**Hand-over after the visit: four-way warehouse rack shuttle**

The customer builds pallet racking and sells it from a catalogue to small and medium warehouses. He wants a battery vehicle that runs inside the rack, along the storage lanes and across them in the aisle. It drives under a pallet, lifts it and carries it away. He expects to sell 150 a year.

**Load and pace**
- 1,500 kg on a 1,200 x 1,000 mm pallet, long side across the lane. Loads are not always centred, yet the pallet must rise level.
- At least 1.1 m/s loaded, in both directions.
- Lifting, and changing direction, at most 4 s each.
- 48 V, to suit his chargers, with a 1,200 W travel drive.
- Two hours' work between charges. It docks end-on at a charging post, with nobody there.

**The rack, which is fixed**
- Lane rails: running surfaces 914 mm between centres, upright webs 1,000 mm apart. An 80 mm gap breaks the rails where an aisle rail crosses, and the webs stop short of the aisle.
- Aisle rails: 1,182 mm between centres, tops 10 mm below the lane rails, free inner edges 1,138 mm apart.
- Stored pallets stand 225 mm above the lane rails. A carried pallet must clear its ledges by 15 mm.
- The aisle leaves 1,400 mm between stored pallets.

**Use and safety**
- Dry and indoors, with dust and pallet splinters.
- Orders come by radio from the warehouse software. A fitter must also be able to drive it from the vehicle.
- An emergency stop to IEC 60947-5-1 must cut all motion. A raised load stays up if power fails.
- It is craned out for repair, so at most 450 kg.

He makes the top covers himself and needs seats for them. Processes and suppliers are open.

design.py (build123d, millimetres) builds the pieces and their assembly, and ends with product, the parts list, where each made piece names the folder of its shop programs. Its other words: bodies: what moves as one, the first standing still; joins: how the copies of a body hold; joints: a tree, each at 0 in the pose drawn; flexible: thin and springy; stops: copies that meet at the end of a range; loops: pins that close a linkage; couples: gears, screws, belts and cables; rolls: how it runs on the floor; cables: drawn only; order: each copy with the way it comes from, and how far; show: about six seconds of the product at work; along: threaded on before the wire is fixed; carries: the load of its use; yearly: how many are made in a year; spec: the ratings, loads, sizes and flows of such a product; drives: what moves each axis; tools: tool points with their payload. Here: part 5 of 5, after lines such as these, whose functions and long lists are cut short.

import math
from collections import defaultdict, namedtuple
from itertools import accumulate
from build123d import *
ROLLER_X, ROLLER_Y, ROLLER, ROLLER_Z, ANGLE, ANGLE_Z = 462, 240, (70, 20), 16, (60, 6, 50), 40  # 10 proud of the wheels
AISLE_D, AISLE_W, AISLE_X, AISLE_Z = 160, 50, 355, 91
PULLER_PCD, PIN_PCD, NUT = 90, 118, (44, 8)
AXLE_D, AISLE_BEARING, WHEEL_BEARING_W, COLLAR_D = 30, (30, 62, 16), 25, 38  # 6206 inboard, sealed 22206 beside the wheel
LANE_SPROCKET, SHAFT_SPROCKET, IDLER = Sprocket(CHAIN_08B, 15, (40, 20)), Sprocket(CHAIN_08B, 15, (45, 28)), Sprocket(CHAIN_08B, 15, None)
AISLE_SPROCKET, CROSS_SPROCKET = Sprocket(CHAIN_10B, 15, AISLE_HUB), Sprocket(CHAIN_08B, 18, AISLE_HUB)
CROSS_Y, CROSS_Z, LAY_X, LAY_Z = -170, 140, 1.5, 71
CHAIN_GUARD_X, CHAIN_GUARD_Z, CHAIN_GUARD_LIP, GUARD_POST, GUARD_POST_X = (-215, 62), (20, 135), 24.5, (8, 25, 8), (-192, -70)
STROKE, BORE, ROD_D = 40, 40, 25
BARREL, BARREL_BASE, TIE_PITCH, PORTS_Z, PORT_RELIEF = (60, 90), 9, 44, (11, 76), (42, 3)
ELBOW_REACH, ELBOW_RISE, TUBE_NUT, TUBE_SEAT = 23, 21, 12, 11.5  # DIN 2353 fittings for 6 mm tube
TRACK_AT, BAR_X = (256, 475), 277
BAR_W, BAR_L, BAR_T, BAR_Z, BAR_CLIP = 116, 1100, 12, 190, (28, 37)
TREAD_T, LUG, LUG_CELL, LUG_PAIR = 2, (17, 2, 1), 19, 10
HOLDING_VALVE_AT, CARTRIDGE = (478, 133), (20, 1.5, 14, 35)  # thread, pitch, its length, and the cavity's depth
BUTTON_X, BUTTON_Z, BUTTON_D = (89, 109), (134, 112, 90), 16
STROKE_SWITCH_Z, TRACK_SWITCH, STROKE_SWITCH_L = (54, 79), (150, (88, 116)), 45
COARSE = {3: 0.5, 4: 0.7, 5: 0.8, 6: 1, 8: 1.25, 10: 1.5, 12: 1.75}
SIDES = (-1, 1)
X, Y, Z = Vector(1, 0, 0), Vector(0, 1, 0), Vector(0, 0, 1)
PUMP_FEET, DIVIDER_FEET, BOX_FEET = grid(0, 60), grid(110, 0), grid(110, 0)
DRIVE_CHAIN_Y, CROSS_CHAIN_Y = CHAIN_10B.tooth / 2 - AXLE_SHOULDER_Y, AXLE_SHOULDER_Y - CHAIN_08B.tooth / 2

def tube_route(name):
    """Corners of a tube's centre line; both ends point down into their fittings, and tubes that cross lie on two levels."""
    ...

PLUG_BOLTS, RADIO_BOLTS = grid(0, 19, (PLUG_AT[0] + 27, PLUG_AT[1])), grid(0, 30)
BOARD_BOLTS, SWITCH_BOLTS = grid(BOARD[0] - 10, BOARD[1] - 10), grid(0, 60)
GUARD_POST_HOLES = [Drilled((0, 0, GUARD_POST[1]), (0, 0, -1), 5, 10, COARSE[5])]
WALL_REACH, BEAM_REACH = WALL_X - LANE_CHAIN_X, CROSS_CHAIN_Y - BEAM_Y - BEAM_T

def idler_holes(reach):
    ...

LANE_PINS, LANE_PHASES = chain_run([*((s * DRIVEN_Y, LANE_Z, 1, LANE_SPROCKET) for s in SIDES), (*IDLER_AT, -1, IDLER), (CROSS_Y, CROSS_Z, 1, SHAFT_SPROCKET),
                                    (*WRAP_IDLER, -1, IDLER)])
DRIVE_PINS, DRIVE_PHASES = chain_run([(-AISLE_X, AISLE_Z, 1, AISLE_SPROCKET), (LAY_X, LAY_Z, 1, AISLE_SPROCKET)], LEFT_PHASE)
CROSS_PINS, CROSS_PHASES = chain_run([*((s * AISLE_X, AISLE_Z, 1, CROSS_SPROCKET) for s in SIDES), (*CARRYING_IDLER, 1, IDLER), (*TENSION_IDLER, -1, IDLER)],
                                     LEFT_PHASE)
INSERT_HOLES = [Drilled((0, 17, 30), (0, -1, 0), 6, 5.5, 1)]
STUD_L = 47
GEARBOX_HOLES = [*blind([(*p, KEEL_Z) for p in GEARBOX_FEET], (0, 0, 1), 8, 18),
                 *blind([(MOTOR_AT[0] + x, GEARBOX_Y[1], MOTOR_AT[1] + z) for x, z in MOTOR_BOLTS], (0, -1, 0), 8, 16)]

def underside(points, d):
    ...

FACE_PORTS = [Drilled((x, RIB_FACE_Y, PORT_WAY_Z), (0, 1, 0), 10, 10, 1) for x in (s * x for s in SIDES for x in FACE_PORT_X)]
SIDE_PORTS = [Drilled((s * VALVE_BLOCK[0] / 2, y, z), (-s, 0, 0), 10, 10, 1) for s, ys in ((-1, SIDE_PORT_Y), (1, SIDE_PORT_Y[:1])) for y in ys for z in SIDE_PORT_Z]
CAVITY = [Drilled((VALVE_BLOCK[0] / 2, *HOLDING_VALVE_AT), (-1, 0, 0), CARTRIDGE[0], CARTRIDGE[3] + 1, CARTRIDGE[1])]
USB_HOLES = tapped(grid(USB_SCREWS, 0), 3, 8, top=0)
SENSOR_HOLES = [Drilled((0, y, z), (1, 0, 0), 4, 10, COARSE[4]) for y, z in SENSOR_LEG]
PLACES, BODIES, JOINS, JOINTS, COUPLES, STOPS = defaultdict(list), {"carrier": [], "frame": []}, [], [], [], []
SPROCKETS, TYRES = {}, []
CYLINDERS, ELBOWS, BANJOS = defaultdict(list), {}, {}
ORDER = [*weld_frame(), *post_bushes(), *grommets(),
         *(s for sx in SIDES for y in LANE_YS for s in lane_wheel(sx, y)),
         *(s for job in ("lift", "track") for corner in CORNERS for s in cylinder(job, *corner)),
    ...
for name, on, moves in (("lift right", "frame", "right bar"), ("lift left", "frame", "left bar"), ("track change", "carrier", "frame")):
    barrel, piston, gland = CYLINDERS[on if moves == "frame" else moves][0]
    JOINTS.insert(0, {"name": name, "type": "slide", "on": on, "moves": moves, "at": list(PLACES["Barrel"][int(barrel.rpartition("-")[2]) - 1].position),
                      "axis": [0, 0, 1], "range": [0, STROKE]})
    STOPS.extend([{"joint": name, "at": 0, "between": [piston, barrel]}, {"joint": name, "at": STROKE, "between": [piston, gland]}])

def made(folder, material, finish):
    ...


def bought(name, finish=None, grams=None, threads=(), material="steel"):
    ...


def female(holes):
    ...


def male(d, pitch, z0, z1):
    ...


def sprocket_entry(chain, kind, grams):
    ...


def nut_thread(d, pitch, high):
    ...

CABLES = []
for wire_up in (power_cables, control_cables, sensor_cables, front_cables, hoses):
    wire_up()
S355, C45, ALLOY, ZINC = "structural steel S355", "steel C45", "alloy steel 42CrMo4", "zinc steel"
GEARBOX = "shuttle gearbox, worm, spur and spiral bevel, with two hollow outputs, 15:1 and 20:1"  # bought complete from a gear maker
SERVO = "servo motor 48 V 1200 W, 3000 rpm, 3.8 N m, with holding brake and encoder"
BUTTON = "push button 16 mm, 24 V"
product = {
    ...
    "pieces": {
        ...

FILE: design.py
        "Lane tyre": made("lane_tyre", "TPU", "#676865 plastic"),
        "Aisle tyre": made("aisle_tyre", "TPU", "#d9772e plastic"),
        "Roller bracket": made("roller_bracket", "mild steel S235", ZINC),
        "Shaft guard": made("shaft_guard", "mild steel S235", ZINC),
        "Layshaft guard": made("layshaft_guard", "mild steel S235", ZINC),
        "Long shaft": made("long_shaft", C45, "steel"),
        "Half shaft": made("half_shaft", C45, "steel"),
        "Layshaft": made("layshaft", C45, "steel"),
        "Piston rod": made("piston_rod", C45, "chrome"),
        "Guide post": made("guide_post", C45, "chrome"),
        "Gland": made("gland", "phosphor bronze", "bronze"),
        "Post bush": made("post_bush", "phosphor bronze", "bronze"),
        "Chequer plate": made("chequer_plate", "aluminium 5052-H32", "aluminium"),
        "Tube lift front left": made("tube_lift_front_left", "stainless steel 304", "stainless steel"),
        "Tube lift front right": made("tube_lift_front_right", "stainless steel 304", "stainless steel"),
        "Tube lift rear left": made("tube_lift_rear_left", "stainless steel 304", "stainless steel"),
        "Tube lift rear right": made("tube_lift_rear_right", "stainless steel 304", "stainless steel"),
        "Tube track front left": made("tube_track_front_left", "stainless steel 304", "stainless steel"),
        "Tube track front right": made("tube_track_front_right", "stainless steel 304", "stainless steel"),
        "Tube track rear left": made("tube_track_rear_left", "stainless steel 304", "stainless steel"),
        "Tube track rear right": made("tube_track_rear_right", "stainless steel 304", "stainless steel"),
        "Panel case": made("panel_case", "aluminium 5052-H32", "aluminium"),
        "Panel bracket": made("panel_bracket", "steel DC01", ZINC),
        "Sensor bracket": made("sensor_bracket", S355, ZINC),
        "Board shelf": made("board_shelf", "steel DC01", ZINC),
        "Gearbox cover": made("gearbox_cover", "steel DC01", "#d5d8d2 paint"),
        "Battery lid": made("battery_lid", "steel DC01", "#e2e7ec paint"),
        "Stop plate": made("stop_plate", S355, ZINC),
        "Valve board": made("valve_board", "FR4", "green plastic"),
        "Cap screw M3x16": bought("ISO4762 M3x16"),
        "Cap screw M3x25": bought("ISO4762 M3x25"),
        "Cap screw M4x8": bought("ISO4762 M4x8"),
        "Cap screw M4x16": bought("ISO4762 M4x16"),
        "Cap screw M6x12": bought("ISO4762 M6x12", ZINC),
        "Cap screw M6x20": bought("ISO4762 M6x20"),
        "Cap screw M6x60": bought("ISO4762 M6x60"),
        "Cap screw M8x16": bought("ISO4762 M8x16"),
        "Cap screw M8x25": bought("ISO4762 M8x25"),
        "Cap screw M8x110": bought("ISO4762 M8x110"),
        "Button screw M3x6": bought("ISO7380 M3x6", ZINC),
        "Button screw M3x8": bought("ISO7380 M3x8", ZINC),
        "Button screw M3x12": bought("ISO7380 M3x12", ZINC),
        "Button screw M4x8": bought("ISO7380 M4x8", ZINC),
        "Button screw M4x12": bought("ISO7380 M4x12", ZINC),
        "Button screw M5x10": bought("ISO7380 M5x10", ZINC),
        "Button screw M5x12": bought("ISO7380 M5x12", ZINC),
        "Button screw M5x25": bought("ISO7380 M5x25", ZINC),
        "Button screw M8x16": bought("ISO7380 M8x16", ZINC),
        "Button screw M8x20": bought("ISO7380 M8x20", ZINC),
        "Sunk screw M4x12": bought("ISO10642 M4x12", ZINC),
        "Sunk screw M4x16": bought("ISO10642 M4x16", ZINC),
        "Sunk screw M4x20": bought("ISO10642 M4x20", ZINC),
        "Sunk screw M5x20": bought("ISO10642 M5x20", ZINC),
        "Sunk screw M6x16": bought("ISO10642 M6x16", ZINC),
        "Sunk screw M8x20": bought("ISO10642 M8x20", ZINC),
        "Sunk screw M8x25": bought("ISO10642 M8x25", ZINC),
        "Hex bolt M8x20": bought("ISO4017 M8x20"),
        "Hex bolt M10x25": bought("ISO4017 M10x25"),
        "Hex bolt M10x70": bought("ISO4017 M10x70"),
        "Hex bolt M12x25": bought("ISO4017 M12x25"),
        "Hex bolt M12x30": bought("ISO4017 M12x30"),
        "Set screw M6x6": bought("ISO4026 M6x6"),
        "Dowel": bought("ISO2338 8x20"),
        "Nut M10": bought("ISO4032 M10"),
        "Lock nut M12": bought("ISO7040 M12"),
        "Washer M8": bought("ISO7089 M8"),
        "Washer M10": bought("ISO7089 M10"),
        "Thin nut M12": bought("ISO4035 M12x1"),
        "Washer M12": bought("ISO7089 M12"),
        "Clinch nut M3": bought("CLINCH M3"),
        "Clinch nut M4": bought("CLINCH M4"),
        "Cover prop": bought("STANDOFF M6x18"),
        "Rubber foot": bought("FOOT 20x6"),
        "Loom tie": bought("screw-down cable saddle with its tie", "black plastic", 4, material="nylon"),
        "Hose tie": bought("small screw-down cable saddle with its tie", "black plastic", 2, material="nylon"),
        "Tube clip": {**bought("rubber-lined tube clip DIN 3016, for 6 mm, band 9 x 0.5", ZINC, 2), "flexible": True},
        "Clip liner": bought("rubber-lined tube clip DIN 3016, for 6 mm, band 9 x 0.5", "black rubber", 0.5, material="rubber"),
        "Guard post": bought("hexagon spacer M5 x 25, male and female", ZINC, 10, female(GUARD_POST_HOLES) + male(5, COARSE[5], 0, -GUARD_POST[2])),
        "Duct grommet": bought("rubber grommet strip for an opening 40 x 90 in 10 mm plate", "black rubber", 7, material="rubber"),
        "Thin duct grommet": bought("rubber grommet strip for an opening 40 x 90 in 8 mm plate", "black rubber", 6, material="rubber"),
        "Port grommet": bought("rubber grommet strip for an opening 224 x 28 in 10 mm plate", "black rubber", 15, material="rubber"),
        "Window grommet": bought("rubber grommet strip for an opening 70 x 70 in 8 mm plate", "black rubber", 8, material="rubber"),
        "Hose grommet": bought("rubber grommet for an opening 30 in 10 mm plate", "black rubber", 4, material="rubber"),
        "Lead grommet": bought("rubber grommet for an opening 16 in 10 mm plate", "black rubber", 2, material="rubber"),
        "Short trim": bought("clip-on rubber edge trim for 10 mm plate, 28 long", "black rubber", 2, material="rubber"),
        "Long trim": bought("clip-on rubber edge trim for 10 mm plate, 50 long", "black rubber", 3, material="rubber"),
        "Thin trim": bought("clip-on rubber edge trim for 8 mm plate, 50 long", "black rubber", 3, material="rubber"),
        "Cable tie": bought("cable tie 4.8 wide", "black plastic", 1, material="nylon"),
        "Saddle tie": bought("cable tie 4.8 wide, for a bundle of 35", "black plastic", 1, material="nylon"),
        "Bundle tie": bought("cable tie 4.8 wide, for a bundle of 30", "black plastic", 1, material="nylon"),
        "Standoff": bought("STANDOFF M3x8"),
        "O ring 37": bought("ORING 37x3"),
        "Piston seal": bought("double-acting piston seal 40 x 29 x 4.2, NBR with a PTFE face, 250 bar", "black rubber", 3, material="rubber NBR"),
        "Guide ring": {**bought("split piston guide ring 40 x 37 x 5.6, fabric and phenolic resin", "brown plastic", 1, material="phenolic laminate"), "flexible": True},
        "Rod seal": bought("U-cup rod seal 25 x 32 x 4.5, NBR, 160 bar", "black rubber", 2, material="rubber NBR"),
        "Wiper": bought("rod wiper 25 x 31 x 3.5, NBR", "black rubber", 1, material="rubber NBR"),
        "Bearing 22205 outer": bought("sealed spherical roller bearing 22205-2RS, 25 x 52 x 23", "steel", 190),
        "Bearing 22205 inner": bought("sealed spherical roller bearing 22205-2RS, 25 x 52 x 23", "steel", 70),
        "Bearing 6206 outer": bought("ball bearing 6206-2RS C3, 30 x 62 x 16", "steel", 140),
        "Bearing 6206 inner": bought("ball bearing 6206-2RS C3, 30 x 62 x 16", "steel", 60),
        "Bearing 22206 outer": bought("sealed spherical roller bearing 22206-2RS, 30 x 62 x 25", "steel", 240),
        "Bearing 22206 inner": bought("sealed spherical roller bearing 22206-2RS, 30 x 62 x 25", "steel", 100),
        "Circlip 25": {**bought("circlip DIN 471 25 x 1.2", "blackened steel", 2, material="spring steel"), "flexible": True},
        "Circlip 30": {**bought("circlip DIN 471 30 x 1.5", "blackened steel", 3, material="spring steel"), "flexible": True},
        "Key 18": bought("parallel key DIN 6885 A 8 x 7 x 18", "steel", 7),
        "Key 40": bought("parallel key DIN 6885 A 8 x 7 x 40", "steel", 16),
        "Key 50": bought("parallel key DIN 6885 A 8 x 7 x 50", "steel", 21),
        "Key 90": bought("parallel key DIN 6885 A 8 x 7 x 90", "steel", 38),
        "Wheel nut": bought("self-locking round nut M30 x 1.5 with face holes", "steel", 48, nut_thread(AXLE_D, 1.5, NUT[1])),
        "Lane sprocket": sprocket_entry("08B-1", LANE_SPROCKET, 200),
        "Half shaft sprocket": sprocket_entry("08B-1", SHAFT_SPROCKET, 310),
        "Aisle sprocket": sprocket_entry("10B-1", AISLE_SPROCKET, 560),
        "Cross sprocket": sprocket_entry("08B-1", CROSS_SPROCKET, 500),
        "Idler": bought("idler sprocket 08B-1, 15 teeth, on a ball bearing hub M12", "blackened steel", 110),
        "Idler hub": bought("idler sprocket 08B-1, 15 teeth, on a ball bearing hub M12", "steel", 130, female(idler_holes(WALL_REACH))),
        "Short idler hub": bought("idler sprocket 08B-1, 15 teeth, on a ball bearing hub M12", "steel", 100, female(idler_holes(BEAM_REACH))),
        "Lane chain": bought(f"roller chain 08B-1, {len(LANE_PINS)} links", "steel", 1150),
        "Drive chain": bought(f"roller chain 10B-1, {len(DRIVE_PINS)} links", "steel", 890),
        "Cross chain": bought(f"roller chain 08B-1, {len(CROSS_PINS)} links", "steel", 1150),
        "Flange bearing": bought("two-bolt flange ball bearing unit, bore 25", ZINC, 450),
        "Bearing insert": bought("two-bolt flange ball bearing unit, bore 25", "steel", 190, female(INSERT_HOLES)),
        "Roller stud": bought("polyurethane guide roller 70 x 20 on a bearing stud M12", "steel", 90, male(12, 1.75, ANGLE_Z - ROLLER_Z, STUD_L)),
        "Guide roller": bought("polyurethane guide roller 70 x 20 on a bearing stud M12", "#d9772e plastic", 200, material="polyurethane"),
        "Gearbox": bought(GEARBOX, "dark grey paint", 12500, female(GEARBOX_HOLES), "cast iron"),
        "Gearbox input": bought(GEARBOX, "steel", 400),
        "Lane output": bought(GEARBOX, "steel", 2300),
        "Countershaft": bought(GEARBOX, "steel", 1400),
        "Aisle output": bought(GEARBOX, "steel", 700),
        "Motor": bought(SERVO, "black paint", 5200, material="aluminium"),
        "Motor rotor": bought(SERVO, "steel", 1700),
        "Power pack": bought("hydraulic power pack 48 V 750 W, 4 l/min, with tank, relief valve 80 bar, soft starter and thermal cut-out", "black paint", 8000,
                             female(underside(PUMP_FEET, 8))),
        "Flow divider": bought("four-way gear flow divider, each outlet with a relief valve 70 bar, a counterbalance valve 80 bar of pilot ratio 4.5 "
                               "and a fitting for 6 mm tube", "aluminium", 3300, female(underside(DIVIDER_FEET, 5)), "aluminium"),
        "Valve block": bought("valve block, two 4/3 float-centre solenoid valves 24 V 14 W, an inflow regulator 2.4 l/min in each rod line", "aluminium", 5200,
                              female(FACE_PORTS + SIDE_PORTS + CAVITY), "aluminium"),
        "Holding valve": bought("counterbalance cartridge valve M20 x 1.5, poppet type with free-flow check, 20 bar, pilot ratio 4.5", ZINC, 160,
                                male(*CARTRIDGE[:2], 0, -CARTRIDGE[2])),
        "Elbow": bought("adjustable stud elbow M10 x 1 for 6 mm tube", ZINC, 35, male(10, 1, 0, -8)),
        "Banjo": bought("banjo hose fitting M10 x 1", ZINC, 25, male(10, 1, 0, -8)),
        "Hose end": bought("straight swivel hose fitting M10 x 1", ZINC, 30, male(10, 1, 0, -8)),
        "Mounting rail": bought("DIN rail 35 x 7.5, 388 long", ZINC, 130),
        "Controller": bought("programmable controller 24 V 8 W with CAN, 24 inputs, 16 outputs and keyed plugs, rail clip", "dark grey plastic", 450, material="plastic"),
        "Safety relay": bought("two-channel safety relay 24 V 2 W, rail clip", "#c9bd2a plastic", 180, material="plastic"),
        "Drive contactor": bought("two-pole DC contactor 48 V 63 A, 100 A peak, coil 24 V 3 W, rail clip", "black plastic", 250, material="plastic"),
        "Pump contactor": bought("two-pole DC contactor 48 V 63 A, 100 A peak, coil 24 V 3 W, rail clip", "black plastic", 250, material="plastic"),
        "Pump fuse": bought("fuse holder with a DC fuse 25 A, rail clip", "light grey plastic", 70, material="plastic"),
        "Fuse holder": bought("fuse holder with a DC fuse 6 A, rail clip", "light grey plastic", 70, material="plastic"),
        "Breaker": bought("two-pole DC circuit breaker 48 V 40 A, curve C, rail clip", "light grey plastic", 230, material="plastic"),
        "Servo drive": bought("servo drive 48 V 35 A, 100 A peak, with brake output and safe torque off", "black paint", 1300, female(underside(BOX_FEET, 5)),
                              "aluminium"),
        "Converter": bought("DC converter 48 V to 24 V 150 W", "aluminium", 600, female(underside(BOX_FEET, 5)), "aluminium"),
        "Battery": bought("lithium iron phosphate battery 48 V 36 Ah, 100 A peak, with fuse, protection board, thermistor and switched charge port",
                          "dark grey paint", 16000),
        "Network switch": bought("Ethernet switch 24 V 2 W", "#b9c8d8 paint", 160, female(underside(SWITCH_BOLTS, 4))),
        "Radio": bought("wireless client 2.4 and 5.8 GHz, 24 V 3 W", "light grey plastic", 60, female(underside(RADIO_BOLTS, 4)), "plastic"),
        "Battery socket": bought("battery connector pair, two poles, 48 V 120 A peak", "#c8201e plastic", 45, material="plastic"),
        "Battery plug": bought("battery connector pair, two poles, 48 V 120 A peak", "#c8201e plastic", 45, material="plastic"),
        "Touch screen": bought("7 inch open-frame touch screen 24 V 6 W, on four feet", "#333b3b plastic", 560, material="plastic"),
        "Button": bought(BUTTON, "black plastic", 9, male(BUTTON_D, 1, 0, -14), "plastic"),
        "White cap": bought(BUTTON, "white plastic", 1, material="plastic"),
        "Yellow cap": bought(BUTTON, "#d8a018 plastic", 1, material="plastic"),
        "Green cap": bought(BUTTON, "#1f9a3a plastic", 1, material="plastic"),
        "Blue cap": bought(BUTTON, "#1d4a96 plastic", 1, material="plastic"),
        "Ring nut M16": bought("ring nut M16 x 1", "steel", 3, nut_thread(16, 1, 4)),
        "USB socket": bought("panel USB socket", "black plastic", 10, female(USB_HOLES), "plastic"),
        "Panel connector": bought("round panel connector M16 with its plug", "chrome", 40, male(16, 1, 0, -14), "brass"),
        "Lane sensor": bought("laser distance sensor 24 V 1 W", "#3a1f1c plastic", 60, female(SENSOR_HOLES), "plastic"),
        "Sensor knob": bought("laser distance sensor 24 V 1 W", "#2f9ac8 plastic", 1, material="plastic"),
        "Aisle sensor": bought("photoelectric obstacle sensor 24 V 1 W", "black plastic", 60, female(SENSOR_HOLES), "plastic"),
        "Crossing sensor": bought("photoelectric crossing sensor 24 V 1 W", "#0f6a66 plastic", 60, female(SENSOR_HOLES), "plastic"),
        "Pallet sensor": bought("photoelectric pallet sensor 24 V 1 W", "#3f8088 plastic", 60, female(SENSOR_HOLES), "plastic"),
        "Stroke switch": bought("inductive proximity switch M12 x 1, range 4 mm, 24 V", "chrome", 25, male(12, 1, 0, STROKE_SWITCH_L - 6), "brass"),
        "Signal relay": bought("sensor signal relay 24 V 0.5 W", "#4a4f60 plastic", 20, material="plastic"),
        "Sounder": bought("warning sounder 24 V 1 W", "#b5ad4a plastic", 25, material="plastic"),
        "Code reader": bought("rack code reader 24 V 3 W", "aluminium", 110, material="aluminium"),
        "Reader window": bought("rack code reader 24 V 3 W", "#30323a plastic", 10, material="plastic"),
        "Stop button": bought("emergency stop button 22 mm, two channels, 24 V", "red plastic", 50, male(22, 1, -2, -22), "plastic"),
        "Stop button nut": bought("ring nut M22 x 1", "black plastic", 3, nut_thread(22, 1, 6), "plastic"),
        "Charge plate": bought("charging contact plate 48 V 30 A", "black plastic", 150, material="plastic"),
        "Plus contact": bought("charging contact plate 48 V 30 A", "copper", 85, material="copper"),
        "Minus contact": bought("charging contact plate 48 V 30 A", "copper", 85, material="copper"),
    },
    "bodies": BODIES,
    "joins": JOINS,
    "joints": JOINTS,
    "stops": STOPS,
    "couples": COUPLES,
    "loops": [{"between": ["chain swing", "aisle wheels left"], "type": "slot", "at": [-AISLE_X, DRIVE_CHAIN_Y, AISLE_Z], "axis": [0, 1, 0],
               "along": list(Vector(-AISLE_X - LAY_X, 0, AISLE_Z - LAY_Z).normalized())}],
    "rolls": {"along": [0, 1, 0], "wheels": TYRES, "driven_by": "lane wheel front left"},

    # Travel: 3.8 N m x 15 at 80% efficiency. Pistons of 40: 60 bar at the peak, 50 in steady work, less the seals' friction.
    # The pump's relief valve opens at 80 bar, above the dividers' 70, so the last piston finishes its stroke under load.
    # Aisle: 58 N m rated and 170 peak at the layshaft pull the 10B-1 chain with 1.5 and 4.5 kN; it breaks at 22.
    # Up: pump > 4/3 valve > divider > the counterbalance valves' checks > piston sides.
    # Down: pump > 4/3 valve > regulator > rod sides and the dividers' pilots; 10 to 21 bar there opens the counterbalance valves, which meter the load down;
    #   no throttle lies behind them.
    # The track's rod sides pass the holding valve, after the pilot's branch: the hanging carrier puts 3.2 bar on it, and it opens at 20 or by its pilot.
    "drives": [{"joint": "lane travel", "by": ["Motor-1", "Motor rotor-1"], "rated": 46, "peak": 135, "speed": 1200, "brake": True},
               {"joint": "track change", "by": list(CYLINDERS["carrier"][0][1::-1]), "rated": 22000, "peak": 27000, "speed": 13, "brake": True},
               *({"joint": f"lift {s}", "by": list(CYLINDERS[f"{s} bar"][0][:2]), "rated": 11000, "peak": 13500, "speed": 13,
                  "brake": True} for s in ("left", "right"))],
    "tools": [{"on": f"Chequer plate-{k}", "at": [s * BAR_X, 0, BAR_Z + BAR_T + TREAD_T], "payload_kg": 750} for k, s in enumerate(SIDES, 1)],
    "carries": [{"on": ["Lifting bar-1", "Lifting bar-2"], "newtons": 14700}],
    # 48 V rail: battery (36 Ah, 100 A peak, own fuse) > battery plug > two 10 mm2 leads > breaker 40 A.
    #   The charge plate feeds the battery with 30 A through two 6 mm2 leads; the battery keeps it dead away from the charger.
    #   Breaker > drive contactor > two 6 mm2 leads > servo drive (35 A, 100 A peak) > three 4 mm2 motor leads, the brake's lead and the encoder cable.
    #   Breaker > pump contactor > fuse 25 A > two 6 mm2 leads > power pack (20 A, 50 A at its soft start). Breaker > fuse 6 A > converter.
    # 24 V rail: converter (6 A) > controller, which passes it on in each signal cable below.
    #   Valve board (four outputs of 0.6 A with diodes, fuse 3 A) > a three-core lead to each valve: lift up and down, track down and up.
    #   Inputs, one lead each: 4 lane sensors, 2 aisle sensors, the crossing sensor, 4 pallet sensors, 6 stroke switches, code reader.
    #   Outputs: pump contactor, 2 signal relays, sounder. Data: CAN to the servo drive, Ethernet to the switch and the radio, panel connector to screen and buttons.
    # Stop button (two channels) > safety relay > both contactor coils and the drive's safe torque off; the brake closes without power.
    "cables": CABLES,
    "order": ORDER,
    "show": [{"move": {"lane travel": 480}, "seconds": 1.3}, {"move": {"lift left": STROKE, "lift right": STROKE}, "seconds": 1},
             {"move": {"lane travel": 0}, "seconds": 1.3}, {"move": {"track change": STROKE}, "seconds": 1},
             {"move": {"track change": 0}, "seconds": 0.8}, {"move": {"lift left": 0, "lift right": 0}, "seconds": 0.8}],
    "spec": {"grams": 380000, "size": [994, 1238, 205], "volts": 48, "watts": 1200, "loads": [{"in": "Barrel-1", "bar": 80}],
             "flows": [{"of": "oil", "bar": 70, "in": list(Vector(tube_route("lift front left")[0]) + Z * TUBE_SEAT),
                        "out": list((PLACES["Barrel"][0] * Pos(BORE / 2 - 3, 0, PORTS_Z[0])).position), "bore": 3}]},
}
